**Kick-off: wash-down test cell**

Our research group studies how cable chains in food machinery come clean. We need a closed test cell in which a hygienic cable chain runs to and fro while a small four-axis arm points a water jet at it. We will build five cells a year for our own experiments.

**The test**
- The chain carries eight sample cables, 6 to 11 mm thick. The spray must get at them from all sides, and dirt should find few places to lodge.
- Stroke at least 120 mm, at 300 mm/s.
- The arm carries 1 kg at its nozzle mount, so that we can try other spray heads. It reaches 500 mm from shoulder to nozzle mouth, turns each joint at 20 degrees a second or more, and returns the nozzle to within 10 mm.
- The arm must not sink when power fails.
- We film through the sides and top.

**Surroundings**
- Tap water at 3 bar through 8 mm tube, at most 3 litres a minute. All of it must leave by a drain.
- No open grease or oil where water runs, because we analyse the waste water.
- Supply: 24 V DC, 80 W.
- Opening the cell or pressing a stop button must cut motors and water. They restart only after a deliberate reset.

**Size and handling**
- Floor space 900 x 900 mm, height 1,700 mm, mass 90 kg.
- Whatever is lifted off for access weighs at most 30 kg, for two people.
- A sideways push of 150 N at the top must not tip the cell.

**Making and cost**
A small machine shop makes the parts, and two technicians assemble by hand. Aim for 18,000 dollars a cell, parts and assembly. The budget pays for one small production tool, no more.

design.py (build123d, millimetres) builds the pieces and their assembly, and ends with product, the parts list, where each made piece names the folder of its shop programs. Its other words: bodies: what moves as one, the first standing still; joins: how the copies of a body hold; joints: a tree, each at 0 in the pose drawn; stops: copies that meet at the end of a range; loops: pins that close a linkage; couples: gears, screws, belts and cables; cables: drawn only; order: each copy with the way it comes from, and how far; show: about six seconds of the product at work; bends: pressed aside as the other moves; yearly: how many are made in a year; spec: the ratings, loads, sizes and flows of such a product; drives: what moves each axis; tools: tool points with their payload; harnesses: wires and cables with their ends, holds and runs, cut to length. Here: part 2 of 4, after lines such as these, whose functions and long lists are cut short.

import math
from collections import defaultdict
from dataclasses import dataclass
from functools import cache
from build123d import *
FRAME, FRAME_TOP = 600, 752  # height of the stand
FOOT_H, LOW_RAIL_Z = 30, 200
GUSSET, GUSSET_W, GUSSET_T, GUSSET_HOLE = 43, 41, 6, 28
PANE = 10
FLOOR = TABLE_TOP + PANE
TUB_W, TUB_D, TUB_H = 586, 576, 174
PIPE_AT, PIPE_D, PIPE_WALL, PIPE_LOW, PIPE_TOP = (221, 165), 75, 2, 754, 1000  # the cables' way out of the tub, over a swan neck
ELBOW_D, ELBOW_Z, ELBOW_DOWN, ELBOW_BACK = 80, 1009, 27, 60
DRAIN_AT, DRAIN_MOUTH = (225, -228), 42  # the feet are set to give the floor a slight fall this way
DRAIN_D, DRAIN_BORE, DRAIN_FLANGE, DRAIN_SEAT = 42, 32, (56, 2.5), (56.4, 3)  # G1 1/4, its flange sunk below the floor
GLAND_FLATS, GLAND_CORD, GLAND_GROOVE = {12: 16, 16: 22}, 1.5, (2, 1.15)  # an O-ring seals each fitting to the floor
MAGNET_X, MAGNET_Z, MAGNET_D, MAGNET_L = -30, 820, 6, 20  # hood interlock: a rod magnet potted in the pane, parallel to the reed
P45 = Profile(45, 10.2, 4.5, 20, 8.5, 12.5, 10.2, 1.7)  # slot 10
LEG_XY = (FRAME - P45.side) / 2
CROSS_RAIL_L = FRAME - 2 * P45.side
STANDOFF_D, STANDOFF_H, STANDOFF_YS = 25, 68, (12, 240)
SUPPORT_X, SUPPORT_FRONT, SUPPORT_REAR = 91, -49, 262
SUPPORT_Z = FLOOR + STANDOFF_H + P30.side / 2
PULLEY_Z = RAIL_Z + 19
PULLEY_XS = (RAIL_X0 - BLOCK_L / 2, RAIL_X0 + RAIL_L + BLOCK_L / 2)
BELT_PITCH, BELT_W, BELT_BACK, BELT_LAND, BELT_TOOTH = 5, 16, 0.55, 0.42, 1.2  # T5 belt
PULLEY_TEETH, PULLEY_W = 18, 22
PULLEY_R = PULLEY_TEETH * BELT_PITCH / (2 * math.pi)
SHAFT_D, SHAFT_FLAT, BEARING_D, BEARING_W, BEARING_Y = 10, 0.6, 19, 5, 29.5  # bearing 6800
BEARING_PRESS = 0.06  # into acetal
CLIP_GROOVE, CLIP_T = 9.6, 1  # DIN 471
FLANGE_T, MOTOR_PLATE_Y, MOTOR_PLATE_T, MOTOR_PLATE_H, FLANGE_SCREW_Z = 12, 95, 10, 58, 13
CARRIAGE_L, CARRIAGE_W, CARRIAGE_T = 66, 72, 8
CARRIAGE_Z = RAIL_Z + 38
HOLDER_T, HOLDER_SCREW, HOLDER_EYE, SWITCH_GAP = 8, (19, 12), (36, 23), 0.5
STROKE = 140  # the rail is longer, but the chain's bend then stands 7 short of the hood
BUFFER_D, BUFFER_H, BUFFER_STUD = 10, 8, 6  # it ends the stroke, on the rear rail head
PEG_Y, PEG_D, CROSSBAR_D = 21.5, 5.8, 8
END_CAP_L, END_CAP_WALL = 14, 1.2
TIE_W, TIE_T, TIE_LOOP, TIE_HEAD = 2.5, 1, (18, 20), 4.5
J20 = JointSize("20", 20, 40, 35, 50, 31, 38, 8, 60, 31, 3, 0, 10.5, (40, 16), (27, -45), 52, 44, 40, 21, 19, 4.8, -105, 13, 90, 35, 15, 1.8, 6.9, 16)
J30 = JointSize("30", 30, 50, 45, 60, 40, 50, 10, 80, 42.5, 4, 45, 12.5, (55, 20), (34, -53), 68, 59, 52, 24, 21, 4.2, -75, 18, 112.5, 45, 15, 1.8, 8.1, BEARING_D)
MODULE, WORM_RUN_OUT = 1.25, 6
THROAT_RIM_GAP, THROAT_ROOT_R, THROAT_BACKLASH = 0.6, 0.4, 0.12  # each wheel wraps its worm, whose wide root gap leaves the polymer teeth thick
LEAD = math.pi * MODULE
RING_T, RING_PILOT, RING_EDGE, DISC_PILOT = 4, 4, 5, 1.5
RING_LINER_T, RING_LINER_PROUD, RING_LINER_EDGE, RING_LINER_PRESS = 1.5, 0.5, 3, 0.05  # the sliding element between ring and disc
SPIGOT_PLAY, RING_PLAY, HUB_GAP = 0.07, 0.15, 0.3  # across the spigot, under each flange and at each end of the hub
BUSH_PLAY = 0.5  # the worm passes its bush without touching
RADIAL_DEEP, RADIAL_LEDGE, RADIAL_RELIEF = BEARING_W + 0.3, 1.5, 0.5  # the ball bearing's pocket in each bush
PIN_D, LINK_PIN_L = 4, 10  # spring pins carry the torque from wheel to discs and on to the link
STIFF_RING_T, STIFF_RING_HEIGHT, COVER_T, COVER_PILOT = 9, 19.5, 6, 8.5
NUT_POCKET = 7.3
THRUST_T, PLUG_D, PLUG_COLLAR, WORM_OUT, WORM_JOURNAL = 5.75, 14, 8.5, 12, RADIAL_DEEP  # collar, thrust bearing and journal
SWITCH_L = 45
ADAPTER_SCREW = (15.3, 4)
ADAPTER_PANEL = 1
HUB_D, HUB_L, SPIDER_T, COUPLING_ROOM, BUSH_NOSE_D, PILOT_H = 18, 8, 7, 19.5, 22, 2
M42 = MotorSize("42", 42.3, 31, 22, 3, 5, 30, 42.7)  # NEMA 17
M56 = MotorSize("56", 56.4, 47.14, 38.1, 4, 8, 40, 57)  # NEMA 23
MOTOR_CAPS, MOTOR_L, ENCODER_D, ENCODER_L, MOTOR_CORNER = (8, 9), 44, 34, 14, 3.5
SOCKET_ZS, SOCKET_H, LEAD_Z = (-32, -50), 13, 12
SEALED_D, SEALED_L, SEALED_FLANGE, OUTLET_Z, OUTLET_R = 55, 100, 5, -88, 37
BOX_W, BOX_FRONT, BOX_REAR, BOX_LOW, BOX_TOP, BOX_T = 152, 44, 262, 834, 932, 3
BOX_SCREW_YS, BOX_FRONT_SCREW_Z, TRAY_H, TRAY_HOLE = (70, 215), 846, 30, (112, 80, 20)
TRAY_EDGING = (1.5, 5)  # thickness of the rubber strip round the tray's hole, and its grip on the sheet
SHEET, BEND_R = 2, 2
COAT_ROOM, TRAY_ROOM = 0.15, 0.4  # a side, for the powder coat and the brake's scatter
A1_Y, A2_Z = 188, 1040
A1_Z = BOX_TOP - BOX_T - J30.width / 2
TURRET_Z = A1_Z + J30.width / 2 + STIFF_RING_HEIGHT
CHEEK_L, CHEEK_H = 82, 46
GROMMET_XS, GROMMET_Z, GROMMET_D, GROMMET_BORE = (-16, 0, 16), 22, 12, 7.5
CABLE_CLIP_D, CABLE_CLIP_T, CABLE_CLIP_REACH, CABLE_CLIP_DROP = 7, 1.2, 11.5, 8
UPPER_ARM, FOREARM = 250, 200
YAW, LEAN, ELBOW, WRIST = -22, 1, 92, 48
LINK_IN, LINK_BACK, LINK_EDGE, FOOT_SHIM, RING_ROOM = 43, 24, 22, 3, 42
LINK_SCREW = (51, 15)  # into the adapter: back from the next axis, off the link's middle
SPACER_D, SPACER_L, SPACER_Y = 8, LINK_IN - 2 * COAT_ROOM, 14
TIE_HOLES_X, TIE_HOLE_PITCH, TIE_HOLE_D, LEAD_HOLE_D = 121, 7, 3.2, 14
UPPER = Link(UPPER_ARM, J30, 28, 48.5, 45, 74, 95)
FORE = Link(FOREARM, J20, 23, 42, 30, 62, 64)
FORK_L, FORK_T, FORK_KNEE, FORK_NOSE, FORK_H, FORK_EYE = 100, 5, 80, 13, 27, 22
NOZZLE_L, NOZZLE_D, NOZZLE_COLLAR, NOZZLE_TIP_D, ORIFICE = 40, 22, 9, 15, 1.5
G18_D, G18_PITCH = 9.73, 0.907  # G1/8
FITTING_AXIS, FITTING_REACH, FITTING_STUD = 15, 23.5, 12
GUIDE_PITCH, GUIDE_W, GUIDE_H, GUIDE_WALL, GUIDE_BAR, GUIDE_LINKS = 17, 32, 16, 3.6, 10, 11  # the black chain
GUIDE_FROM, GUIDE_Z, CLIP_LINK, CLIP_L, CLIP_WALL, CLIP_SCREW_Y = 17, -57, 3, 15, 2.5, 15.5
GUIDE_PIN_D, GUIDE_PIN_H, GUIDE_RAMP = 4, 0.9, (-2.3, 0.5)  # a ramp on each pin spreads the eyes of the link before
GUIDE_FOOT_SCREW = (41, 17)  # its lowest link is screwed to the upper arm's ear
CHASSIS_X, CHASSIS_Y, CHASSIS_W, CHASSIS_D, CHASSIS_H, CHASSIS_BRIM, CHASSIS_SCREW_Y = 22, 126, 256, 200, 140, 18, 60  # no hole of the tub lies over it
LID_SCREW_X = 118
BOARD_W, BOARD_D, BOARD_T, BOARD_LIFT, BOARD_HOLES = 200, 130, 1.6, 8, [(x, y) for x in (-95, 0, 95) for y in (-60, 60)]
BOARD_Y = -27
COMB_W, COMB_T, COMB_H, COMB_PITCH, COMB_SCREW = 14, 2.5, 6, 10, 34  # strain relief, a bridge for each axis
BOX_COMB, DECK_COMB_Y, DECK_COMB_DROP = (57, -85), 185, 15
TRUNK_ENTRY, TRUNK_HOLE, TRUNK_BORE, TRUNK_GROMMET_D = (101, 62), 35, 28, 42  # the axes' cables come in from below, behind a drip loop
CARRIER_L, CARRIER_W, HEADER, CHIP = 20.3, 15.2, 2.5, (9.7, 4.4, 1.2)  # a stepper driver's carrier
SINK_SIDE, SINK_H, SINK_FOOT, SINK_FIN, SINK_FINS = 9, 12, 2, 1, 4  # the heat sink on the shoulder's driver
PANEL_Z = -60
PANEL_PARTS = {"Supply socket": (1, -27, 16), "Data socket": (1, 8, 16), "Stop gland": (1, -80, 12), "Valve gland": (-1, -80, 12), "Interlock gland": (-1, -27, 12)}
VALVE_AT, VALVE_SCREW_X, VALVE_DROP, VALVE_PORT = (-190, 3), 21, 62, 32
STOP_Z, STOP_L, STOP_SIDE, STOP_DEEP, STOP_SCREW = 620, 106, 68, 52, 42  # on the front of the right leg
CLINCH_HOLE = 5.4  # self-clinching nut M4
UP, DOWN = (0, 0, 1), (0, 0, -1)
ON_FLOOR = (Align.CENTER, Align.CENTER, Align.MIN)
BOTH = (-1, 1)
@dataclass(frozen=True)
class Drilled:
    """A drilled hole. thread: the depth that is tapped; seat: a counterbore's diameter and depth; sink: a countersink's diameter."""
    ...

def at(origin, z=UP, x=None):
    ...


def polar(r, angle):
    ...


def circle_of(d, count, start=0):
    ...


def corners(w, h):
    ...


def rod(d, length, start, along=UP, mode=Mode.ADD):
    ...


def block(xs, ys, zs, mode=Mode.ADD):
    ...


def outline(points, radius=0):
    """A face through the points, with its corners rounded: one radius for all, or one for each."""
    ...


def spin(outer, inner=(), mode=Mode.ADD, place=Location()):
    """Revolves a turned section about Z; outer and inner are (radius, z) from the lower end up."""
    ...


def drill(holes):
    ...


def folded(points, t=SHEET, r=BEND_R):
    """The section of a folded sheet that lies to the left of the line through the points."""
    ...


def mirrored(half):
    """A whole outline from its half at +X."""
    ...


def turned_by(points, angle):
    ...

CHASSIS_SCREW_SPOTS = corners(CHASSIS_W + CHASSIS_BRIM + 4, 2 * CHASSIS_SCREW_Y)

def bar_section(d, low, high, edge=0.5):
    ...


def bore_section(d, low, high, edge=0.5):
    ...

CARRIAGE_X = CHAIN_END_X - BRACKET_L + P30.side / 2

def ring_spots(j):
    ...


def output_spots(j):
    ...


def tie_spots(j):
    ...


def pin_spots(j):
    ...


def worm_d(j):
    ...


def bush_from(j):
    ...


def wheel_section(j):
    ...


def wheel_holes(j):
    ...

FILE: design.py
def tooth_gap(j, z):
    """The section at z of a gap on +X: what the worm's thread, with the backlash and a round crest added, sweeps as it turns the wheel."""
    pitch, (cos, sin) = MODULE * j.teeth / 2, polar(1, j.pressure_angle)
    apex = worm_d(j) / 2 - 1.25 * MODULE + (LEAD - j.root_gap + THROAT_BACKLASH) / 2 * cos / sin
    centre = apex - THROAT_ROOT_R / sin
    root = j.centres - math.sqrt((centre + THROAT_ROOT_R) ** 2 - z ** 2)

    def swept(r, angle, side):
        y = j.centres - r * math.cos(angle)
        over = math.hypot(y, z) - centre
        half = (THROAT_ROOT_R - over * sin) / cos if over < THROAT_ROOT_R * sin else math.sqrt(max(THROAT_ROOT_R ** 2 - over ** 2, 0))
        return math.degrees(angle + (half + side * LEAD * math.atan2(z, y) / math.tau - r * math.sin(angle)) / pitch)

    radii = [root + (j.cavity / 2 - root) * (k / 10) ** 2 for k in range(11)]
    a, b = ([Vector(*polar(r, s * max(swept(r, math.acos(root / r) * k / 40, s) for k in range(-40, 41))), z) for r in radii] for s in BOTH)
    points = a[:0:-1] + b
    return Face(Wire([Edge.make_spline(points, parameters=list(range(len(points)))), Edge.make_line(points[-1], points[0])]))


def throated_wheel(j):
    """Its teeth bear along the worm's thread; in size 30 they run into an unbroken rim at both ends."""
    with BuildPart() as wheel:
        spin(*wheel_section(j))
        Torus(j.centres, worm_d(j) / 2 - MODULE, mode=Mode.SUBTRACT)
        drill(wheel_holes(j))
        gap = loft([tooth_gap(j, j.tooth_reach * k / 8) for k in range(-8, 9)], mode=Mode.PRIVATE)
        with PolarLocations(0, j.teeth, 180 / j.teeth):
            add(gap, mode=Mode.SUBTRACT)
    return wheel.part


def make_wheel_20():
    return throated_wheel(J20)


def make_wheel_30():
    return throated_wheel(J30)


def ring_section(j, thick=RING_T, pilot=RING_PILOT):
    rim, recess, floor = j.radius - 0.3, j.disc / 2 - RING_LINER_EDGE + 0.3, thick + RING_LINER_PROUD - RING_LINER_T
    outer = [*bar_section(j.cavity - 0.04, -pilot, 0)[:2], (j.cavity / 2 - 0.02, 0), (rim, 0), (rim, thick - 1), (rim - 1, thick)]
    return outer, [*bore_section(j.spigot + 2 * RING_LINER_T, -pilot, floor, 0.3), (recess, floor), (recess, thick)]


def ring_liner_section(j):
    """From the ring's face; its bore closes to size when it is pressed in."""
    bore, rim, under = j.spigot + RING_LINER_PRESS, j.disc / 2 - RING_LINER_EDGE, RING_LINER_PROUD - RING_LINER_T
    outer = [*bar_section(bore + 2 * RING_LINER_T, -RING_T - RING_PILOT, 0, 0.3)[:2], (bore / 2 + RING_LINER_T, under), (rim, under), *bar_section(2 * rim, 0, RING_LINER_PROUD, 0.2)[2:]]
    return outer, bore_section(bore, -RING_T - RING_PILOT, RING_LINER_PROUD, 0.3)


def ring_holes(j, thick=RING_T):
    return [Drilled((x, y, thick), DOWN, 4.5, thick, through=True) for x, y in ring_spots(j)]


def turned(section, holes=()):
    with BuildPart() as piece:
        spin(*section)
        drill(holes)
    return piece.part


def make_ring_20():
    return turned(ring_section(J20), ring_holes(J20))


def make_ring_30():
    return turned(ring_section(J30), ring_holes(J30))


def make_ring_liner_20():
    return turned(ring_liner_section(J20))


def make_ring_liner_30():
    return turned(ring_liner_section(J30))


BASE_RING_SECTION = ring_section(J30, STIFF_RING_T, RING_PILOT + BOX_T)
JOINT_COVER_SECTION = (ring_section(J30, COVER_T, COVER_PILOT)[0],
                       [*bore_section(J30.hub + 0.1, -COVER_PILOT, 0)[:2], (J30.hub / 2 + 0.05, DISC_PILOT), (J30.bore / 2 + 3, DISC_PILOT), *bore_section(J30.bore + 6, 0, COVER_T, 2)[2:]])


def make_base_ring():
    return turned(BASE_RING_SECTION, ring_holes(J30, STIFF_RING_T))


def make_joint_cover():
    return turned(JOINT_COVER_SECTION, ring_holes(J30, COVER_T))


def disc_section(j, ring_top=RING_T, height=None):
    """From the housing's face: the spigot runs in the ring's liner and centres the wheel, the flange slides on the liner's flange."""
    low, top, under = -RING_PILOT - HUB_GAP - DISC_PILOT, height or j.ring_height, ring_top + RING_LINER_PROUD + RING_PLAY
    return [*bar_section(j.spigot - SPIGOT_PLAY, low, 0)[:2], ((j.spigot - SPIGOT_PLAY) / 2, under), (j.disc / 2, under), *bar_section(j.disc, 0, top, 0.8)[2:]], bore_section(j.bore, low, top, 1)


def disc_holes(j, top):
    depth = top + RING_PILOT + HUB_GAP + DISC_PILOT
    holes = [Drilled((x, y, top), DOWN, 5, depth, through=True, thread=depth) for x, y in output_spots(j)]
    return holes + [Drilled((x, y, top), DOWN, d, depth, through=True) for spots, d in ((tie_spots(j), 4.2), (pin_spots(j), PIN_D)) for x, y in spots]


def nut_pockets(j):
    """Hexagons with a flat toward the bore."""
    return [outline([(x + u, y + v) for u, v in circle_of(NUT_POCKET / math.cos(math.pi / 6), 6, 30 + math.degrees(math.atan2(y, x)))], 1.05) for x, y in tie_spots(j)]


def output_disc(j, section):
    top = section[0][-1][1]
    with BuildPart() as disc:
        spin(*section)
        drill(disc_holes(j, top))
        extrude([Pos(0, 0, top) * pocket for pocket in nut_pockets(j)], amount=-j.nut_pocket, mode=Mode.SUBTRACT)
    return disc.part


BASE_DISC_SECTION = disc_section(J30, BOX_T + STIFF_RING_T, STIFF_RING_HEIGHT)


def make_disc_20():
    return output_disc(J20, disc_section(J20))


def make_disc_30():
    return output_disc(J30, disc_section(J30))


def make_base_disc():
    return output_disc(J30, BASE_DISC_SECTION)


def radial_pocket(j):
    """From a bush's inner face: the ledge takes the ball bearing's outer ring alone, and its inner ring slides on the worm."""
    seat, relief = j.radial - BEARING_PRESS, j.radial / 2 - RADIAL_LEDGE
    return [*bore_section(seat, 0, RADIAL_DEEP, 0.3)[:2], (seat / 2, RADIAL_DEEP), (relief, RADIAL_DEEP), (relief, RADIAL_DEEP + RADIAL_RELIEF)]


def plug_section(j):
    """The collar lies behind the thrust bearing; skimming it sets the worm's end play."""
    length, collar = j.radius - bush_from(j), j.thrust + 0.98
    neck, pocket = length - PLUG_COLLAR, [(r, length - z) for r, z in radial_pocket(j)[::-1]]
    outer = [*bar_section(PLUG_D + 0.06, 0, neck)[:2], (PLUG_D / 2 + 0.03, neck), *bar_section(collar, neck, length)[:2], (collar / 2, length)]
    return outer, [(0, 0), (0, pocket[0][1]), *pocket]


def bush_section(j):
    length, bore = j.radius - bush_from(j), j.shaft + BUSH_PLAY
    step = [((j.thrust + 1.06) / 2, length - 0.5), (BUSH_NOSE_D / 2 - 0.01, length)]
    outer = [*bar_section(j.thrust + 1.06, 0, length)[:2], *step, *bar_section(BUSH_NOSE_D - 0.02, 0, length + PILOT_H, 0.3)[2:]]
    return outer, [*radial_pocket(j), (bore / 2, RADIAL_DEEP + RADIAL_RELIEF), *bore_section(bore, 0, length + PILOT_H)[2:]]


def make_plug_bush_20():
    return turned(plug_section(J20))


def make_plug_bush_30():
    return turned(plug_section(J30))


def make_worm_bush_20():
    return turned(bush_section(J20))


def make_worm_bush_30():
    return turned(bush_section(J30))


ADAPTER_GRIP = 24  # under the heads of its screws


def adapter_holes(m):
    holes = [Drilled((x, y, m.adapter), DOWN, 3.4, m.adapter, through=True, seat=(6, m.adapter - ADAPTER_GRIP)) for x, y in corners(*(2 * v for v in ADAPTER_SCREW))]
    holes += [Drilled((x, y, m.adapter), DOWN, m.screw, 13, thread=10.5) for x, y in corners(m.pitch, m.pitch)]
    if m is M42:
        holes += [Drilled((LINK_SCREW[1], s * m.adapter_side / 2, LINK_SCREW[0] - J20.radius), (0, -s, 0), 4, 12.5, thread=10.5) for s in BOTH]
    return holes


def adapter_outline(m):
    return outline(circle_of(m.adapter_side * math.sqrt(2), 4, 45), 4)


def adapter_panel(m, side):
    """The shallow recess in a side of the adapter."""
    return Plane((0, side * m.adapter_side / 2, m.adapter / 2), (1, 0, 0), (0, side, 0)) * outline(mirrored([(m.adapter_side / 2 - 11, s * (m.adapter / 2 - 5)) for s in BOTH]), 4)


def motor_adapter(m):
    with BuildPart() as adapter:
        extrude(adapter_outline(m), amount=m.adapter)
        spin([*bore_section(BUSH_NOSE_D + 0.04, 0, 0, 0.3)[:2], (BUSH_NOSE_D / 2 + 0.02, PILOT_H), (COUPLING_ROOM / 2, PILOT_H), (COUPLING_ROOM / 2, m.adapter - PILOT_H - 0.5),
              (m.pilot / 2 + 0.05, m.adapter - PILOT_H - 0.5), *bore_section(m.pilot + 0.1, 0, m.adapter, 0.3)[2:]], mode=Mode.SUBTRACT)
        extrude([adapter_panel(m, s) for s in BOTH], amount=-ADAPTER_PANEL, mode=Mode.SUBTRACT)
        drill(adapter_holes(m))
    return adapter.part


def make_adapter_42():
    return motor_adapter(M42)


def make_adapter_56():
    return motor_adapter(M56)


# Arm

BOX_D, BOX_H, BOX_Y = BOX_REAR - BOX_FRONT, BOX_TOP - BOX_LOW, (BOX_REAR + BOX_FRONT) / 2
CORNER_GAP = 0.3


def pan(width, depth, height, t):
    """A sheet with four flanges folded up at a radius of its thickness; the corners are relieved and nearly shut."""
    with BuildPart() as folded_pan:
        for plane, span, run, lap in ((Plane.XZ, width, depth, t + CORNER_GAP), (Plane.YZ, depth, width, t + CORNER_GAP)):
            section = folded([(-span / 2, height), (-span / 2, 0), (span / 2, 0), (span / 2, height)], t, t)
            extrude(plane * section, amount=run / 2 - 2.5 * t, both=True)
            for s in BOTH:
                wall = outline([(s * span / 2, 2.5 * t), (s * span / 2, height), (s * (span / 2 - t), height), (s * (span / 2 - t), 2.5 * t)])
                extrude(plane * wall, amount=run / 2 - lap, both=True)
    return folded_pan.part


def box_screws(width, length, z_of, **hole):
    """The holes through the sides and the front of the base box and of its tray."""
    return [*(Drilled((s * width / 2, y - BOX_Y, z_of(SUPPORT_Z)), (-s, 0, 0), through=True, **hole) for s in BOTH for y in BOX_SCREW_YS),
            Drilled((0, -length / 2, z_of(BOX_FRONT_SCREW_Z)), (0, 1, 0), through=True, **hole)]


TRAY_W, TRAY_D = BOX_W - 2 * (BOX_T + TRAY_ROOM), BOX_D - 2 * (BOX_T + TRAY_ROOM)
BASE_BOX_HOLES = box_screws(BOX_W, BOX_D, lambda z: BOX_TOP - z, d=4.5, depth=BOX_T)
BASE_TRAY_HOLES = box_screws(TRAY_W, TRAY_D, lambda z: z - BOX_LOW, d=CLINCH_HOLE, depth=SHEET)


def make_base_box():
    """Built as it lies on the brake, its top down."""
    with BuildPart() as box:
        add(pan(BOX_W, BOX_D, BOX_H, BOX_T))
        with BuildSketch():
            with Locations((0, A1_Y - BOX_Y)):
                Circle(J30.cavity / 2 + 0.15)
                with Locations(*turned_by(ring_spots(J30), 90)):
                    Circle(2.25)
        extrude(amount=BOX_T, mode=Mode.SUBTRACT)
        drill(BASE_BOX_HOLES)
    return box.part


def make_base_tray():
    with BuildPart() as tray:
        add(pan(TRAY_W, TRAY_D, TRAY_H, SHEET))
        with BuildSketch():
            with Locations((0, A1_Y + 8 - BOX_Y)):
                RectangleRounded(*TRAY_HOLE)  # way of cables and hose
        extrude(amount=SHEET, mode=Mode.SUBTRACT)
        drill(BASE_TRAY_HOLES)
    return tray.part


CHEEK_OUT = J30.width / 2 + COAT_ROOM + SHEET
TURRET_PIN_SPOTS = turned_by(pin_spots(J30), 90)
SHOULDER_BRACKET_HOLES = [Drilled((x, y, 0), UP, d, SHEET, through=True) for spots, d in ((output_spots(J30), 5.5), (TURRET_PIN_SPOTS, PIN_D)) for x, y in spots]


def cheek_cuts(grommets):
    with BuildSketch() as cuts:
        with Locations((0, A2_Z - TURRET_Z)):
            Circle(J30.radius + 0.5)
            with Locations(*((s * J30.side_hole[0], J30.side_hole[1]) for s in BOTH)):
                Circle(2.25)
        for x in grommets:
            with Locations((x, GROMMET_Z)):
                Circle(GROMMET_D / 2)
    return cuts.sketch


def make_shoulder_bracket():
    with BuildPart() as bracket:
        extrude(Plane.YZ * folded([(-CHEEK_OUT, CHEEK_H), (-CHEEK_OUT, 0), (CHEEK_OUT, 0), (CHEEK_OUT, CHEEK_H)]), amount=CHEEK_L / 2, both=True)
        for s in BOTH:
            extrude(Plane.XZ * cheek_cuts(GROMMET_XS if s < 0 else ()), amount=CHEEK_OUT, dir=(0, s, 0), mode=Mode.SUBTRACT)
        rod(J30.bore, SHEET, (0, 0, 0), mode=Mode.SUBTRACT)
        drill(SHOULDER_BRACKET_HOLES)
    return bracket.part


def link_crank(link):
    """The inner face of a link's side, as (x, distance from the middle)."""
    wide = link.joint.width / 2 + link.joint.ring_height
    run = (wide - LINK_IN / 2) / math.tan(math.radians(link.crank_angle))
    return [(-link.ear, wide), (link.crank_from, wide), (link.crank_from + run, LINK_IN / 2), (link.length + J20.radius, LINK_IN / 2)]


LEAD_X = J20.radius + M42.adapter + LEAD_Z  # the motor's leads, back from its joint's axis
CLIP_X = GUIDE_FROM + (CLIP_LINK + 0.5) * GUIDE_PITCH
EAR_BACK = LINK_BACK - SHEET - BEND_R - 1


def link_side(link, side):
    """A side of a link as seen along the joint's axis."""
    end, neck = link.length + J20.radius, link.crank_from - 8
    with BuildSketch() as view:
        add(outline([(0, -link.ear), (neck - 12, -link.ear), (neck, -EAR_BACK), (link.web_from, -EAR_BACK), (link.web_from, -LINK_BACK), (end, -LINK_BACK),
                     (end, J20.centres - RING_ROOM), (link.length, J20.centres - RING_ROOM), (link.length, LINK_EDGE), (neck, LINK_EDGE), (neck - 12, link.ear), (0, link.ear)]))
        Circle(link.ear)
        Circle(link.joint.bore / 2, mode=Mode.SUBTRACT)
        with Locations((link.length, J20.centres)):
            Circle(RING_ROOM, mode=Mode.SUBTRACT)
        with Locations(*output_spots(link.joint)):
            Circle(2.75, mode=Mode.SUBTRACT)
        with Locations((link.spacer, SPACER_Y), (link.length - LINK_SCREW[0], LINK_SCREW[1])):
            Circle(2.25, mode=Mode.SUBTRACT)
        if side < 0:
            with Locations(*pin_spots(link.joint)):
                Circle(PIN_D / 2, mode=Mode.SUBTRACT)
            with Locations([(CLIP_X, CLIP_SCREW_Y), GUIDE_FOOT_SCREW] if link is UPPER else [(link.length - LEAD_X, 0)]):
                Circle(2.25 if link is UPPER else LEAD_HOLE_D / 2, mode=Mode.SUBTRACT)
    return view.face()


def link_web_cuts(link):
    with BuildSketch() as cuts:
        with Locations((link.length, 0)):
            with GridLocations(*J20.foot_holes, 2, 2):
                Circle(2.25)
        if link is UPPER:
            with Locations((link.length - LEAD_X, 0)):
                Circle(LEAD_HOLE_D / 2)
            with Locations((TIE_HOLES_X, 0)):
                with GridLocations(TIE_HOLE_PITCH, TIE_HOLE_PITCH, 3, 3):
                    Circle(TIE_HOLE_D / 2)
    return cuts.sketch


def folded_link(link):
    out, end = LINK_IN / 2 + SHEET, link.length + J20.radius
    with BuildPart() as channel:
        for s in BOTH:
            crank = Plane.XZ * folded([(x, s * z) for x, z in link_crank(link)][::s])
            wall = extrude(crank, amount=link.ear + LINK_BACK, both=True, mode=Mode.PRIVATE)
            add(wall & extrude(link_side(link, s), amount=s * J30.radius, mode=Mode.PRIVATE))
        block((link.web_from, end), (-LINK_BACK, -EAR_BACK), (-out, out), Mode.SUBTRACT)
        web = Plane.YZ.offset(link.web_from) * folded([(-EAR_BACK, out), (-LINK_BACK, out), (-LINK_BACK, -out), (-EAR_BACK, -out)])
        extrude(web, amount=end - link.web_from)
        extrude(Plane.XZ.offset(LINK_BACK) * link_web_cuts(link), amount=-SHEET, mode=Mode.SUBTRACT)
    return channel.part


def make_upper_arm():
    return folded_link(UPPER)


def make_forearm():
    return folded_link(FORE)


def make_foot_shim():
    with BuildPart() as shim:
        with BuildSketch():
            RectangleRounded(2 * J20.radius - 2, J20.width, 2)
            with GridLocations(*J20.foot_holes, 2, 2):
                Circle(2.25, mode=Mode.SUBTRACT)
        extrude(amount=FOOT_SHIM)
    return shim.part


FORK_OUT = J20.width / 2 + J20.ring_height + FORK_T


def make_fork():
    plan = [(-FORK_EYE, -FORK_OUT), (FORK_KNEE, -FORK_OUT), (FORK_L, -FORK_NOSE), (FORK_L, FORK_NOSE), (FORK_KNEE, FORK_OUT), (-FORK_EYE, FORK_OUT)]
    with BuildPart() as fork:
        extrude(Plane.XZ * folded(plan, FORK_T, 1), amount=FORK_EYE, both=True)
        with BuildSketch():
            Circle(FORK_EYE - 0.5)
            add(outline([(2, 0.6 - FORK_EYE), (FORK_KNEE, -FORK_H / 2), (FORK_L, -FORK_H / 2), (FORK_L, FORK_H / 2), (FORK_KNEE, FORK_H / 2), (2, FORK_EYE - 0.6)]))
        extrude(amount=FORK_OUT, both=True, mode=Mode.INTERSECT)
        drill(Drilled((x, y, -FORK_OUT), UP, 5.5, 2 * FORK_OUT, through=True) for x, y in output_spots(J20))
        drill(Drilled((x, y, -FORK_OUT), UP, PIN_D, FORK_T, through=True) for x, y in pin_spots(J20))
        drill([Drilled((0, 0, -FORK_OUT), UP, J20.bore, 2 * FORK_OUT, through=True), Drilled((FORK_L, 0, 0), (-1, 0, 0), 10, FORK_T, through=True)])
    return fork.part


NOZZLE_SECTION = [*bar_section(NOZZLE_D, 0, NOZZLE_COLLAR, 1), (NOZZLE_TIP_D / 2, NOZZLE_L - 4), (NOZZLE_TIP_D / 2 - 1, NOZZLE_L - 1.5), (NOZZLE_TIP_D / 2 - 3.5, NOZZLE_L)]
NOZZLE_HOLES = [Drilled((0, 0, 0), UP, G18_D, NOZZLE_L - 8, thread=10, fine=G18_PITCH), Drilled((0, 0, NOZZLE_L), DOWN, ORIFICE, 7, through=True)]


def make_nozzle():
    return turned([NOZZLE_SECTION], NOZZLE_HOLES)


def guide_link(last=False):
    """A link of the black chain from its pins at x = 0 to its eyes one pitch on; the last has no eyes."""
    r, out, bar_from = GUIDE_H / 2, GUIDE_W / 2, (GUIDE_PITCH - GUIDE_BAR) / 2
    inner, lap = out - GUIDE_WALL, out - GUIDE_WALL / 2
    with BuildPart() as link:
        for s in BOTH:
            with BuildSketch(Plane.XY.offset(s * inner)):
                with Locations((GUIDE_PITCH / 2, 0)):
                    SlotCenterToCenter(GUIDE_PITCH, GUIDE_H - 4)
                    Rectangle(GUIDE_PITCH - 1.5, GUIDE_H)
            extrude(amount=s * GUIDE_WALL)
            rod(GUIDE_H - 3.5, GUIDE_WALL, (0, 0, s * (lap - 0.1)), (0, 0, s), Mode.SUBTRACT)
            rod(GUIDE_PIN_D, GUIDE_PIN_H, (0, 0, s * (lap - 0.1)), (0, 0, s))
            ramp = outline([(GUIDE_RAMP[0], 0), *((x, s * GUIDE_PIN_H) for x in GUIDE_RAMP)])
            extrude(Pos(0, 0, s * (lap - 0.1)) * (Plane.XZ * ramp), amount=GUIDE_PIN_D, both=True, mode=Mode.SUBTRACT)
            if not last:
                rod(GUIDE_H - 3.5, GUIDE_WALL, (GUIDE_PITCH, 0, s * (lap + 0.1)), (0, 0, -s), Mode.SUBTRACT)
                rod(GUIDE_PIN_D + 0.1, GUIDE_WALL, (GUIDE_PITCH, 0, s * lap), (0, 0, s), Mode.SUBTRACT)
            block((bar_from, GUIDE_PITCH - (0.75 if last else bar_from)), (s * (r - 1.6), s * r), (-inner, inner))
    return link.part


def make_guide_link():
    return guide_link()


ANCHOR_X = GUIDE_FROM + GUIDE_LINKS * GUIDE_PITCH
GUIDE_STAND = -GUIDE_Z - LINK_IN / 2 - SHEET  # from the black chain's middle to the upper arm's side

ANCHOR_FOOT, ANCHOR_SCREW = 6, (UPPER_ARM - LINK_SCREW[0] - ANCHOR_X, LINK_SCREW[1])


def make_guide_anchor():
    screw_x, screw_y = ANCHOR_SCREW
    with BuildPart() as anchor:
        add(guide_link(last=True))
        block((7, 14), (-6, 6), (GUIDE_W / 2 - 1, GUIDE_W / 2 + 7))
        block((screw_x - 4, 14), (-6, 6), (GUIDE_W / 2 + 1, GUIDE_W / 2 + 7))
        block((screw_x - 4, screw_x + 4), (-6, 6), (GUIDE_W / 2 + 1, GUIDE_STAND))
        block((screw_x - 7, screw_x + 7), (-6, screw_y + 6), (GUIDE_STAND - ANCHOR_FOOT, GUIDE_STAND))
        drill([Drilled((screw_x, screw_y, GUIDE_STAND), DOWN, 4.5, ANCHOR_FOOT, through=True)])
    return anchor.part


UPPER_EAR_Z = -J30.width / 2 - J30.ring_height - SHEET


def make_guide_foot():
    (x, y), pad = GUIDE_FOOT_SCREW, (GUIDE_W / 2, UPPER_EAR_Z - GUIDE_Z)
    end, edge = x - GUIDE_FROM + 5, GUIDE_H / 2 + 1
    with BuildPart() as foot:
        add(guide_link())
        block((7, GUIDE_PITCH - 4), (-edge + 2, y + 5), pad)
        block((7, end), (edge, y + 5), pad)
        drill([Drilled((x - GUIDE_FROM, y, pad[0]), UP, 4.5, pad[1] - pad[0], through=True)])
    return foot.part


def make_guide_clip():
    along, y, z = (-CLIP_L / 2, CLIP_L / 2), GUIDE_H / 2 + 0.15, GUIDE_W / 2 + 0.15
    with BuildPart() as clip:
        block(along, (-y - CLIP_WALL, y + CLIP_WALL), (-z - CLIP_WALL, z + CLIP_WALL))
        fillet(clip.edges().filter_by(Axis.X), 1.5)
        block(along, (y + CLIP_WALL - ANCHOR_FOOT, y + CLIP_WALL), (z, GUIDE_STAND))
        block(along, (y - 1, CLIP_SCREW_Y + 6), (GUIDE_STAND - ANCHOR_FOOT, GUIDE_STAND))
        block(along, (-y, y), (-z, z), Mode.SUBTRACT)
        drill([Drilled((0, CLIP_SCREW_Y, GUIDE_STAND), DOWN, 4.5, ANCHOR_FOOT, through=True)])
    return clip.part


# Controls, hung from the table's underside at z = 0

CHASSIS_LINE = [(-CHASSIS_W / 2 - CHASSIS_BRIM, -SHEET), (-CHASSIS_W / 2, -SHEET), (-CHASSIS_W / 2, -CHASSIS_H), (CHASSIS_W / 2, -CHASSIS_H), (CHASSIS_W / 2, -SHEET), (CHASSIS_W / 2 + CHASSIS_BRIM, -SHEET)]
LID_HALF = CHASSIS_D / 2 + SHEET + BEND_R
LID_LINE = [(-LID_HALF, -1), (-LID_HALF, -CHASSIS_H - SHEET), (LID_HALF, -CHASSIS_H - SHEET), (LID_HALF, -1)]
CHASSIS_HOLES = [Drilled((s * LID_SCREW_X, 0, -CHASSIS_H), UP, CLINCH_HOLE, SHEET, through=True) for s in BOTH]


def make_control_chassis():
    with BuildPart() as chassis:
        extrude(Plane.XZ * folded(CHASSIS_LINE), amount=CHASSIS_D / 2, both=True)
        drill(Drilled((x, y, 0), DOWN, 4.5, SHEET, through=True) for x, y in CHASSIS_SCREW_SPOTS)
        drill(Drilled((x, y + BOARD_Y, -CHASSIS_H), UP, 4.2, SHEET, through=True) for x, y in BOARD_HOLES)
        rod(TRUNK_HOLE, SHEET, (*TRUNK_ENTRY, -CHASSIS_H), mode=Mode.SUBTRACT)
        drill(Drilled((CHASSIS_W / 2, BOX_COMB[0] + s * COMB_SCREW, BOX_COMB[1]), (-1, 0, 0), 6.6, SHEET, through=True) for s in BOTH)
        drill(Drilled((s * CHASSIS_W / 2, y, PANEL_Z), (-s, 0, 0), thread + 0.3, SHEET, through=True) for s, y, thread in PANEL_PARTS.values())
        drill(CHASSIS_HOLES)
    return chassis.part


def make_control_lid():
    with BuildPart() as lid:
        extrude(Plane.YZ * folded(LID_LINE), amount=CHASSIS_W / 2, both=True)
        with BuildSketch(Plane.XY.offset(-CHASSIS_H)):
            SlotCenterPoint((CHASSIS_W / 2, TRUNK_ENTRY[1]), TRUNK_ENTRY, TRUNK_GROMMET_D + 2)
        extrude(amount=-SHEET, mode=Mode.SUBTRACT)
        drill(Drilled((s * LID_SCREW_X, 0, -CHASSIS_H), DOWN, 4.5, SHEET, through=True) for s in BOTH)
    return lid.part


def make_control_board():
    with BuildPart() as board:
        with BuildSketch():
            Rectangle(BOARD_W, BOARD_D)
            with Locations(*BOARD_HOLES):
                Circle(1.6, mode=Mode.SUBTRACT)
        extrude(amount=BOARD_T)
    return board.part


# Bought parts

def hexagon(flats, low, high, mode=Mode.ADD):
    extrude(Pos(0, 0, low) * outline(circle_of(flats / math.cos(math.pi / 6), 6)), amount=high - low, mode=mode)


def make_cap_screw(d, length):
    head, key = {3: (5.5, 2.5), 4: (7, 3), 5: (8.5, 4), 6: (10, 5), 8: (13, 6), 12: (18, 10)}[d]
    with BuildPart() as screw:
        spin([*bar_section(d, -length, 0, 0.12 * d)[:2], (d / 2, 0), (head / 2, 0), *bar_section(head, 0, d, 0.1 * d)[2:]])
        hexagon(key, 0.45 * d, d, Mode.SUBTRACT)
    return screw.part


def make_button_screw(d, length):
    head, high = 0.95 * d, 0.55 * d
    with BuildPart() as screw:
        spin([*bar_section(d, -length, 0, 0.12 * d)[:2], (d / 2, 0), (head, 0), (head, 0.15 * high), (0.8 * head, 0.6 * high), (0.45 * head, high)])
        hexagon({4: 2.5, 5: 3}[d], 0.3 * high, high, Mode.SUBTRACT)
    return screw.part


def make_sunk_screw(d, length):
    with BuildPart() as screw:
        spin([*bar_section(d, -length, 0, 0.1 * d)[:2], (d / 2, -0.62 * d), (1.12 * d, 0)])
        hexagon({4: 2.5, 5: 3, 6: 4}[d], -0.44 * d, 0, Mode.SUBTRACT)
    return screw.part


def make_set_screw(d, length):
    with BuildPart() as screw:
        spin(bar_section(d, -length, 0, 0.12 * d))
        hexagon(d / 2, -0.4 * length, 0, Mode.SUBTRACT)
    return screw.part


def make_nut(d, flats, high):
    with BuildPart() as nut:
        hexagon(flats, 0, high)
        rod(d, high, (0, 0, 0), mode=Mode.SUBTRACT)
    return nut.part


def make_locking_nut():
    with BuildPart() as nut:
        add(make_nut(4, 7, 3.2))
        spin([(3.3, 3.2), (2.8, 5)], [(2, 3.2), (2, 5)])
    return nut.part


def make_clinch_nut():
    return turned(([(CLINCH_HOLE / 2, -0.9), (CLINCH_HOLE / 2, 0), (3.95, 0), (3.95, 2)], [(2, -0.9), (2, 2)]))


def make_plain_ring(bore, outside, high):
    return turned(([(outside / 2, 0), (outside / 2, high)], [(bore / 2, 0), (bore / 2, high)]))


def make_insert():
    return turned(([(2, -5), (2, 0)], [(1.5, -5), (1.5, 0)]))


def make_pin(d, length):
    return turned([bar_section(d, 0, length, 0.3)])


def make_spring_pin(d, length):
    with BuildPart() as pin:
        spin(bar_section(d, -length, 0, 0.1 * d), [(0.3 * d, -length), (0.3 * d, 0)])
        block((0, d), (-0.1, 0.1), (-length, 0), Mode.SUBTRACT)
    return pin.part


def make_hammer_nut(d, long, wide, thick, neck):
    bevel = 0.42 * thick
    with BuildPart() as nut:
        extrude(Plane.YZ * outline(mirrored([(wide / 2, neck), (wide / 2, 0), (long / 2, 0), (long / 2, bevel - thick), (long / 2 - bevel, -thick)])), amount=wide / 2, both=True)
        rod(d, thick + neck, (0, 0, -thick), mode=Mode.SUBTRACT)
    return nut.part


def make_gusset():
    with BuildPart() as gusset:
        extrude(outline([(0, 0), (GUSSET, 0), (GUSSET, GUSSET_T), (GUSSET_T, GUSSET), (0, GUSSET)]), amount=GUSSET_W / 2, both=True)
        block((GUSSET_T, GUSSET), (GUSSET_T, GUSSET), (3 - GUSSET_W / 2, GUSSET_W / 2 - 3), Mode.SUBTRACT)
        drill([Drilled((GUSSET_HOLE, 0, 0), (0, 1, 0), 6.6, GUSSET_T, through=True), Drilled((0, GUSSET_HOLE, 0), (1, 0, 0), 6.6, GUSSET_T, through=True)])
    return gusset.part


def make_levelling_foot():
    with BuildPart() as foot:
        spin([(22, 0), (22, 6), (9, 16), (6, 16), (6, FOOT_H + 24)])
        hexagon(19, FOOT_H - 7, FOOT_H)
    return foot.part


def make_o_ring(bore, cord):
    with BuildPart() as ring:
        Torus((bore + cord) / 2, cord / 2)
    return ring.part


def make_pipe_elbow():
    with BuildPart() as elbow:
        for d, mode in ((ELBOW_D, Mode.ADD), (PIPE_D - 2 * PIPE_WALL, Mode.SUBTRACT)):
            with BuildSketch(mode=Mode.PRIVATE) as half:
                Circle(d / 2)
                Rectangle(d, d, align=(Align.CENTER, Align.MIN), mode=Mode.SUBTRACT)
            revolve(half.face(), -Axis.X, 90, mode=mode)
            rod(d, ELBOW_DOWN, (0, 0, 0), DOWN, mode)
            rod(d, ELBOW_BACK, (0, 0, 0), (0, 1, 0), mode)
        rod(PIPE_D + 0.1, ELBOW_D, (0, 0, PIPE_TOP - ELBOW_Z), DOWN, Mode.SUBTRACT)
    return elbow.part


def ring_groove(thread):
    wide, deep = GLAND_GROOVE
    spin([(thread / 2 + wide, 0), (thread / 2 + wide, deep)], [(thread / 2, 0), (thread / 2, deep)], Mode.SUBTRACT)


def make_gland(thread, bore, stud):
    with BuildPart() as gland:
        spin([(thread / 2, -stud), (thread / 2, 0), (thread / 2 + 1, 0), (thread / 2 + 1, 17), (thread / 2 - 2.5, 21)])
        hexagon(GLAND_FLATS[thread], 0, 4)
        hexagon(thread + 4, 8, 15)
        if stud > PANE:
            ring_groove(thread)
        rod(thread - 4, stud + 10, (0, 0, -stud), mode=Mode.SUBTRACT)
        rod(bore, 21, (0, 0, 0), mode=Mode.SUBTRACT)
    return gland.part


def make_grommet():
    r, face = GROMMET_D / 2, SHEET / 2
    barb, flange = [(r - 0.3, -face - 2), (r + 0.4, -face), (r, -face)], [(r, face), (r + 1.5, face), (r + 1, face + 2)]
    return turned((barb + flange, bore_section(GROMMET_BORE, -face - 2, face + 2, 1)))


def make_trunk_grommet():
    hole, rim = TRUNK_HOLE / 2, TRUNK_GROMMET_D / 2
    half = [(hole, SHEET / 2), (rim, SHEET / 2), (rim - 0.8, SHEET / 2 + 2.2)]
    return turned(([*((r, -z) for r, z in half[::-1]), *half], bore_section(TRUNK_BORE, -half[-1][1], half[-1][1])))


def make_tray_edging():
    """A rubber strip, closed round the edge of the base tray's hole."""
    (wide, deep, r), (t, grip) = TRAY_HOLE, TRAY_EDGING
    with BuildPart() as edging:
        with BuildSketch():
            RectangleRounded(wide + 2 * grip, deep + 2 * grip, r + grip)
            RectangleRounded(wide - 2 * t, deep - 2 * t, r - t, mode=Mode.SUBTRACT)
        extrude(amount=SHEET / 2 + t, both=True)
        with BuildSketch():
            Rectangle(wide + 4 * grip, deep + 4 * grip)
            RectangleRounded(wide, deep, r, mode=Mode.SUBTRACT)
        extrude(amount=SHEET / 2, both=True, mode=Mode.SUBTRACT)
    return edging.part


def make_cable_clip():
    """A P-clip, shut by its screw at the origin."""
    with BuildPart() as clip:
        block((-5, 5), (0, CABLE_CLIP_REACH), (0, 2 * CABLE_CLIP_T))
        rod(10, 2 * CABLE_CLIP_T, (0, 0, 0))
        for d, mode in ((CABLE_CLIP_D + 2 * CABLE_CLIP_T, Mode.ADD), (CABLE_CLIP_D, Mode.SUBTRACT)):
            rod(d, 10, (-5, CABLE_CLIP_REACH, CABLE_CLIP_D / 2 + CABLE_CLIP_T), (1, 0, 0), mode)
        rod(4.4, 2 * CABLE_CLIP_T, (0, 0, 0), mode=Mode.SUBTRACT)
    return clip.part


def make_tie_comb():
    with BuildPart() as comb:
        with BuildSketch():
            SlotCenterToCenter(2 * COMB_SCREW, COMB_W, rotation=90)
            with GridLocations(0, 2 * COMB_SCREW, 1, 2):
                Circle(3.1, mode=Mode.SUBTRACT)
        extrude(amount=COMB_T)
        Box(COMB_W, 5.5 * COMB_PITCH, COMB_H, align=ON_FLOOR)
        Box(6, 5 * COMB_PITCH + 3, COMB_H - COMB_T, align=ON_FLOOR, mode=Mode.SUBTRACT)
        with GridLocations(0, COMB_PITCH, 1, 6):
            Box(6, 3, COMB_H, align=ON_FLOOR, mode=Mode.SUBTRACT)
    return comb.part


def make_cable_tie():
    """Closed crosswise round a crossbar and a cable."""
    (wide, high), top = TIE_LOOP, PEG_Y + CROSSBAR_D / 2
    with BuildPart() as tie:
        with BuildSketch():
            with Locations((0, top - high / 2)):
                SlotOverall(high + 2 * TIE_T, wide + 2 * TIE_T, rotation=90)
                SlotOverall(high, wide, rotation=90, mode=Mode.SUBTRACT)
        extrude(amount=TIE_W / 2, both=True)
        with Locations(((wide + TIE_HEAD + TIE_T) / 2, top - high / 2)):
            Box(TIE_HEAD, TIE_HEAD, TIE_HEAD)
    return tie.part


def make_end_cap(d):
    r = d / 2 + END_CAP_WALL
    return turned(([(r, -END_CAP_L), (r, -0.5), (r - 1.5, END_CAP_WALL)], [(d / 2, -END_CAP_L), (d / 2, -0.5), (d / 2 - 0.5, 0), (0, 0), (0, END_CAP_WALL)]))


def make_drain():
    (flange, top), r = DRAIN_FLANGE, DRAIN_BORE / 2
    with BuildPart() as drain:
        spin([(r + 3, -50), (r + 3, -22), (DRAIN_D / 2, -20), (DRAIN_D / 2, 0), (flange / 2, 0), (flange / 2, top)], [(r, -50), (r, -5), (DRAIN_MOUTH / 2 - 1, top)])
        for angle in (0, 90):  # strainer
            with Locations(Location((0, 0, -12), angle)):
                Box(DRAIN_BORE + 2, 2, 4)
        ring_groove(DRAIN_D)
    return drain.part


def make_buffer():
    return turned([[(2, -BUFFER_STUD), (2, 0), (BUFFER_D / 2, 0), *bar_section(BUFFER_D, 0, BUFFER_H)[2:]]])


def make_circlip():
    with BuildPart() as clip:
        add(make_plain_ring(CLIP_GROOVE, 12.8, CLIP_T))
        block((0, 8), (-1, 1), (0, CLIP_T), Mode.SUBTRACT)
    return clip.part


BELT_PHASE = (CARRIAGE_X - PULLEY_XS[0]) % BELT_PITCH  # the belt's ends meet under the middle of the carriage


def make_pulley():
    tip = PULLEY_R - BELT_LAND
    with BuildPart() as pulley:
        with BuildSketch():
            Circle(tip)
            Circle(SHAFT_D / 2 + 0.015, mode=Mode.SUBTRACT)
            with PolarLocations(tip, PULLEY_TEETH, math.degrees(BELT_PHASE / PULLEY_R)):
                add(outline([(0.2, -1.65), (0.2, 1.65), (-1.6, 0.9), (-1.6, -0.9)]), mode=Mode.SUBTRACT)
        extrude(amount=PULLEY_W / 2, both=True)
        rod(4, tip, (0, 0, 0), (1, 0, 0), Mode.SUBTRACT)
    return pulley.part


def make_belt():
    span = PULLEY_XS[1] - PULLEY_XS[0]
    half = span + math.pi * PULLEY_R

    def inside(s, depth):
        r, run = PULLEY_R - depth, s % half
        x, y = (run - span / 2, r) if run < span else (span / 2 + r * math.sin((run - span) / PULLEY_R), r * math.cos((run - span) / PULLEY_R))
        return (x, y) if s % (2 * half) < half else (-x, -y)

    tooth = [(-1.3, BELT_LAND - 0.05), (-0.85, BELT_LAND + BELT_TOOTH), (0.85, BELT_LAND + BELT_TOOTH), (1.3, BELT_LAND - 0.05)]
    with BuildPart() as belt:
        with BuildSketch():
            SlotCenterToCenter(span, 2 * (PULLEY_R + BELT_BACK))
            add(outline([inside((k + 0.5) * BELT_PITCH + BELT_PHASE + u, depth) for k in range(round(2 * half / BELT_PITCH)) for u, depth in tooth]), mode=Mode.SUBTRACT)
        extrude(amount=BELT_W / 2, both=True)
    return belt.part


def jaws(angles):
    with BuildSketch() as claws:
        for angle in angles:
            add(outline([(0, 0), polar(HUB_D, angle - 25), polar(HUB_D, angle + 25)]))
        Circle(HUB_D / 2, mode=Mode.INTERSECT)
        Circle(SHAFT_D / 2 + 0.3, mode=Mode.SUBTRACT)
    return claws.sketch


def make_coupling_hub(bore):
    with BuildPart() as hub:
        rod(HUB_D, HUB_L, (0, 0, 0), DOWN)
        extrude(jaws((0, 180)), amount=SPIDER_T - 0.5)
        rod(bore + 0.02, HUB_L, (0, 0, 0), DOWN, Mode.SUBTRACT)
        rod(4, HUB_D, (0, 0, -HUB_L / 2), (1, 0, 0), Mode.SUBTRACT)
    return hub.part


def make_spider():
    with BuildPart() as spider:
        rod(HUB_D - 0.4, SPIDER_T, (0, 0, 0))
        extrude(jaws(range(0, 360, 90)), amount=SPIDER_T, mode=Mode.SUBTRACT)
    return spider.part


def square_motor(spans):
    """Lengths of a 42 mm stepper behind its flange; the mounting screws pass through its corners."""
    with BuildPart() as motor:
        for low, high in spans:
            with BuildSketch(Plane.XY.offset(low)) as section:
                Rectangle(M42.side, M42.side)
                chamfer(section.vertices(), MOTOR_CORNER)
                with GridLocations(M42.pitch, M42.pitch, 2, 2):
                    Circle(1.7, mode=Mode.SUBTRACT)
            extrude(amount=high - low)
    return motor.part


def motor_nose(m):
    rod(m.pilot, PILOT_H, (0, 0, 0))
    rod(m.shaft + 0.1, PILOT_H + 7, (0, 0, PILOT_H), DOWN, Mode.SUBTRACT)


def make_motor_caps(length):
    with BuildPart() as caps:
        add(square_motor([(-MOTOR_CAPS[0], 0), (-length, MOTOR_CAPS[1] - length)]))
        spin([*bar_section(ENCODER_D, -length - ENCODER_L, 0, 1)[:2], (ENCODER_D / 2, -length)])
        motor_nose(M42)
    return caps.part


def make_motor_stack(length):
    return square_motor([(MOTOR_CAPS[1] - length, -MOTOR_CAPS[0])])


def make_base_motor():
    with BuildPart() as motor:
        add(square_motor([(-MOTOR_L - ENCODER_L, 0)]))
        for x, y in corners(M42.pitch, M42.pitch):
            block((0.8 * x, 2 * x), (0.8 * y, 2 * y), (-MOTOR_L - ENCODER_L, -MOTOR_L), Mode.SUBTRACT)
        for z in SOCKET_ZS:  # M12 sockets of motor and encoder
            rod(12, SOCKET_H, (M42.side / 2, 0, z), (1, 0, 0))
        motor_nose(M42)
    return motor.part


def make_sealed_motor():
    with BuildPart() as motor:
        with BuildSketch():
            RectangleRounded(M56.side, M56.side, 4)
            with GridLocations(M56.pitch, M56.pitch, 2, 2):
                Circle(2.25, mode=Mode.SUBTRACT)
        extrude(amount=-SEALED_FLANGE)
        spin([*bar_section(SEALED_D, -SEALED_L, 0, 1)[:2], (SEALED_D / 2, -SEALED_FLANGE)])
        block((SEALED_D / 2 - 1.5, SEALED_D), (-10, 10), (OUTLET_Z - 8, OUTLET_Z + 8), Mode.SUBTRACT)
        motor_nose(M56)
    return motor.part


def make_motor_fittings():
    """The sealed motor's bright parts: four case screws and the angled cable outlet."""
    with BuildPart() as fittings:
        with Locations(*((x, y, -SEALED_L - 1) for x, y in corners(M42.pitch, M42.pitch))):
            add(make_plain_ring(2.2, 5.2, 1))
        spin(bar_section(14, SEALED_D / 2 - 1.5, OUTLET_R + 7, 1), place=at((0, 0, OUTLET_Z), (1, 0, 0)))
        rod(12, 14, (OUTLET_R, 0, OUTLET_Z))
    return fittings.part


def make_motor_shaft(m):
    end = m.adapter - WORM_OUT - SPIDER_T
    with BuildPart() as shaft:
        spin(bar_section(m.shaft, -6.9, end, 0.3))
        block((m.shaft / 2 - SHAFT_FLAT, m.shaft), (-m.shaft, m.shaft), (end - HUB_L, end), Mode.SUBTRACT)
    return shaft.part


def make_home_switch():
    return turned([bar_section(8, 0, SWITCH_L)])


COLLET_SECTION = [(5.7, -6), (5.7, -4), (5, -4), (5, 0), (8, 0), (8, 3)]


def make_hose_elbow():
    with BuildPart() as elbow:
        rod(G18_D, FITTING_STUD, (0, 0, 0), DOWN)
        hexagon(14, 0, 5)
        rod(12, FITTING_AXIS, (0, 0, 0))
        spin(bar_section(14, -7, FITTING_REACH - 3, 1.5), place=at((0, 0, FITTING_AXIS), (1, 0, 0)))
        rod(5.6, FITTING_STUD + FITTING_AXIS, (0, 0, -FITTING_STUD), mode=Mode.SUBTRACT)
        rod(8, FITTING_REACH, (-3, 0, FITTING_AXIS), (1, 0, 0), Mode.SUBTRACT)
        spin(COLLET_SECTION, mode=Mode.SUBTRACT, place=at((FITTING_REACH - 3, 0, FITTING_AXIS), (1, 0, 0)))
    return elbow.part


def make_hose_elbow_collar():
    return turned((COLLET_SECTION, [(3.95, -6), (3.95, 3)]))


def make_panel_socket():
    with BuildPart() as socket:
        rod(16, 10, (0, 0, 0), DOWN)
        hexagon(20, 0, 3)
        rod(12, 12, (0, 0, 0))
        rod(9, 8, (0, 0, 4), mode=Mode.SUBTRACT)
    return socket.part


def make_shoulder_driver():
    """A carrier on two pin headers, with a finned heat sink on its chip."""
    with BuildPart() as driver:
        with GridLocations(0, CARRIER_W - HEADER, 1, 2):  # without their pins in the board
            Box(CARRIER_L, HEADER, HEADER, align=ON_FLOOR)
        top = HEADER
        for size in ((CARRIER_L, CARRIER_W, BOARD_T), CHIP, (SINK_SIDE, SINK_SIDE, SINK_FOOT)):
            with Locations((0, 0, top)):
                Box(*size, align=ON_FLOOR)
            top += size[2]
        with Locations((0, 0, top)), GridLocations((SINK_SIDE - SINK_FIN) / (SINK_FINS - 1), 0, SINK_FINS, 1):
            Box(SINK_FIN, SINK_SIDE, SINK_H - SINK_FOOT, align=ON_FLOOR)
    return driver.part


def make_valve():
    with BuildPart() as valve:
        block((-VALVE_SCREW_X - 6, VALVE_SCREW_X + 6), (-12, 12), (-2, 0))
        block((-15, 15), (-15, 15), (12 - VALVE_DROP, -2))
        rod(26, 24, (0, 0, -VALVE_DROP - 12))
        rod(15, 2 * VALVE_PORT, (0, -VALVE_PORT, -VALVE_DROP), (0, 1, 0))
        drill(Drilled((0, s * VALVE_PORT, -VALVE_DROP), (0, -s, 0), 8, 16) for s in BOTH)
        drill(Drilled((s * VALVE_SCREW_X, 0, 0), DOWN, 4.5, 2, through=True) for s in BOTH)
    return valve.part


def make_stop_station():
    with BuildPart() as station:
        Box(STOP_L, STOP_SIDE, STOP_DEEP, align=ON_FLOOR)
        fillet(station.edges().filter_by(Axis.Z), 6)
        block((-10, 10), (-STOP_SCREW - 8, STOP_SCREW + 8), (0, GUSSET_T))
        drill(Drilled((0, s * STOP_SCREW, 0), UP, 6.6, GUSSET_T, through=True) for s in BOTH)
    return station.part


def make_stop_button():
    return turned([[(14, 0), (14, 18), (20, 20), (20, 28), (14, 33)]])


def make_reset_button():
    return turned([[(14.5, 0), (14.5, 9), (11.5, 10), (11.5, 11)]])


def make_reed_switch():
    with BuildPart() as switch:
        Box(32, 14, 7, align=ON_FLOOR)
    return switch.part


# Assembly: the place of each copy, its body, its joins and its step in the order

PLACES, BODIES = defaultdict(list), defaultdict(list, ground=[])
JOINS, JOINTS, COUPLES, DRIVES, ORDER = [], [], [], [], []
FLIP = Rot(180, 0, 0)

# What links, rail and cables allow, from the pose. Hood, duct and chain lie within it; a motion program must keep clear of them.
RANGES = {"A1": [-78, 90], "A2": [-30, 70], "A3": [-ELBOW, 50], "A4": [-95 - WRIST, 95 - WRIST], "slide": [0, STROKE]}
# Peak phase current of each driver. With the joints' efficiencies, 0.33 in size 30 and 0.37 in size 20, the motors then stall at 6, 22, 7.5 and 5 N m
# and at 70 N, which wheels and belt bear. The encoders report a stall.
DRIVER_AMPS = (1.05, 1.9, 1.4, 1.05, 1.4)
RATINGS = {name: dict(zip(("rated", "peak", "speed"), values))
           for name, values in {"A1": (5, 6, 24), "A2": (16, 22, 24), "A3": (6, 7.5, 30), "A4": (4, 5, 30), "slide": (50, 70, 300)}.items()}

A1 = at((0, A1_Y, A1_Z), UP, (0, -1, 0))
TURRET = Pos(0, A1_Y, TURRET_Z) * Rot(0, 0, YAW - 90)
GROMMET_AT = [TURRET * at((x, SHEET / 2 - CHEEK_OUT, GROMMET_Z), (0, -1, 0)) for x in GROMMET_XS]
A2 = TURRET * Pos(0, 0, A2_Z - TURRET_Z) * Rot(90, 0, 0)
CABLE_CLIP_AT = A2 * at((J30.foot_holes[0] / 2, -J30.foot - CABLE_CLIP_DROP, -J30.foot_holes[1] / 2), (0, -1, 0), (1, 0, 0))
UPPER_AT = A2 * Rot(0, 0, 90 - LEAN) * FLIP
A3 = UPPER_AT * Pos(UPPER_ARM, J20.centres, 0) * Rot(0, 180, 0)
FORE_AT = A3 * Rot(0, 0, 180 - ELBOW) * FLIP
A4 = FORE_AT * Pos(FOREARM, J20.centres, 0) * Rot(0, 180, 0)
FORE_ANCHOR_AT = FORE_AT * Pos(FORE.spacer - ANCHOR_SCREW[0], SPACER_Y - ANCHOR_SCREW[1], GUIDE_Z)
HAND_AT = A4 * Rot(0, 0, 180 - WRIST) * FLIP
HOSE_ELBOW_AT = HAND_AT * at((FORK_L - FORK_T, 0, 0), (-1, 0, 0), (0, -1, 0))
CARRIAGE_AT = Pos(CARRIAGE_X, 0, CARRIAGE_Z)
SLIDE_MOTOR_AT = at((PULLEY_XS[0], MOTOR_PLATE_Y + MOTOR_PLATE_T, PULLEY_Z), (0, -1, 0), DOWN)
SLIDE_SWITCH_AT = at((PULLEY_XS[0] + HOLDER_EYE[0], CARRIAGE_W / 2 + SWITCH_GAP, PULLEY_Z + HOLDER_EYE[1]), (0, 1, 0))
CHASSIS_AT = Pos(CHASSIS_X, CHASSIS_Y, FRAME_TOP)
BOARD_AT = CHASSIS_AT * Pos(0, BOARD_Y, BOARD_LIFT - CHASSIS_H)
RAIL_COMB_AT = at((CROSS_RAIL_L / 2, PIPE_AT[1], FRAME_TOP - P45.side / 2), (-1, 0, 0), DOWN)
BOX_COMB_AT = CHASSIS_AT * at((CHASSIS_W / 2 - SHEET, *BOX_COMB), (-1, 0, 0), DOWN)
DECK_COMB_AT = at((SUPPORT_X, DECK_COMB_Y, FLOOR + STANDOFF_H - DECK_COMB_DROP), DOWN, (1, 0, 0))
STOP_AT = at((LEG_XY, -FRAME / 2, STOP_Z), (0, -1, 0), (1, 0, 0))
REED_AT = at((MAGNET_X, TUB_D / 2, MAGNET_Z), (0, 1, 0), (-1, 0, 0))


def point(frame, *local):
    return [round(v, 3) for v in (frame * Pos(*local or (0, 0, 0))).position]


def toward(frame, *local):
    return [round(v, 6) for v in (frame * Pos(*local or UP)).position - frame.position]


def named(piece, body, places):
    names = []
    for place in [places] if isinstance(places, Location) else places:
        PLACES[piece].append(place)
        names.append(f"{piece}-{len(PLACES[piece])}")
    BODIES[body] += names
    return names


def step(steps, names, way, travel):
    steps.append({"put": names, "from": list(way), "travel": travel})


def put(steps, piece, body, places, way=None, travel=40):
    """Places copies and fits them, each along its own Z unless a way is given; gives the first one's name."""
    places = [places] if isinstance(places, Location) else list(places)
    names, ways = named(piece, body, places), defaultdict(list)
    for name, place in zip(names, places):
        ways[tuple(way or toward(place))].append(name)
    for direction, together in ways.items():
        step(steps, together, direction, travel)
    return names[0]


def put_group(steps, name, inner, way, travel):
    steps.append({"group": name, "steps": inner})
    step(steps, ["@" + name], way, travel)


def screws(steps, kind, d, length, body, places):
    return put(steps, f"{kind} screw M{d}x{length}", body, places, travel=length + 2)


def slot_nuts(steps, p, body, faces):
    """Hammer nuts under the given places on a profile's face; they slide in along the slot, the place's X."""
    for face in faces:
        put(steps, "Hammer nut M6" if p is P45 else "Hammer nut M5", body, face * Pos(0, 0, -p.lip), toward(face, 1, 0, 0), 300)


def comb_screws(comb, z):
    return [comb * Pos(0, s * COMB_SCREW, z) * Rot(0, 0, s * 90) for s in BOTH]


def spring_pins(steps, d, length, body, places, *gripped):
    """Pins driven in until their ends lie at the places; gives their names."""
    pins = [put(steps, f"Spring pin {d}x{length}", body, place, travel=length + 2) for place in places]
    JOINS.extend([pin, other, "press"] for pin in pins for other in gripped)
    return pins


def clinched(steps, piece, place, holes):
    """A sheet piece with a clinch nut behind each of the holes."""
    sheet = put(steps, piece, "ground", place)
    JOINS.extend([[put(steps, "Clinch nut", "ground", place * at(h.at, h.along) * Pos(0, 0, h.depth), travel=10), sheet, "press"] for h in holes])
    return sheet
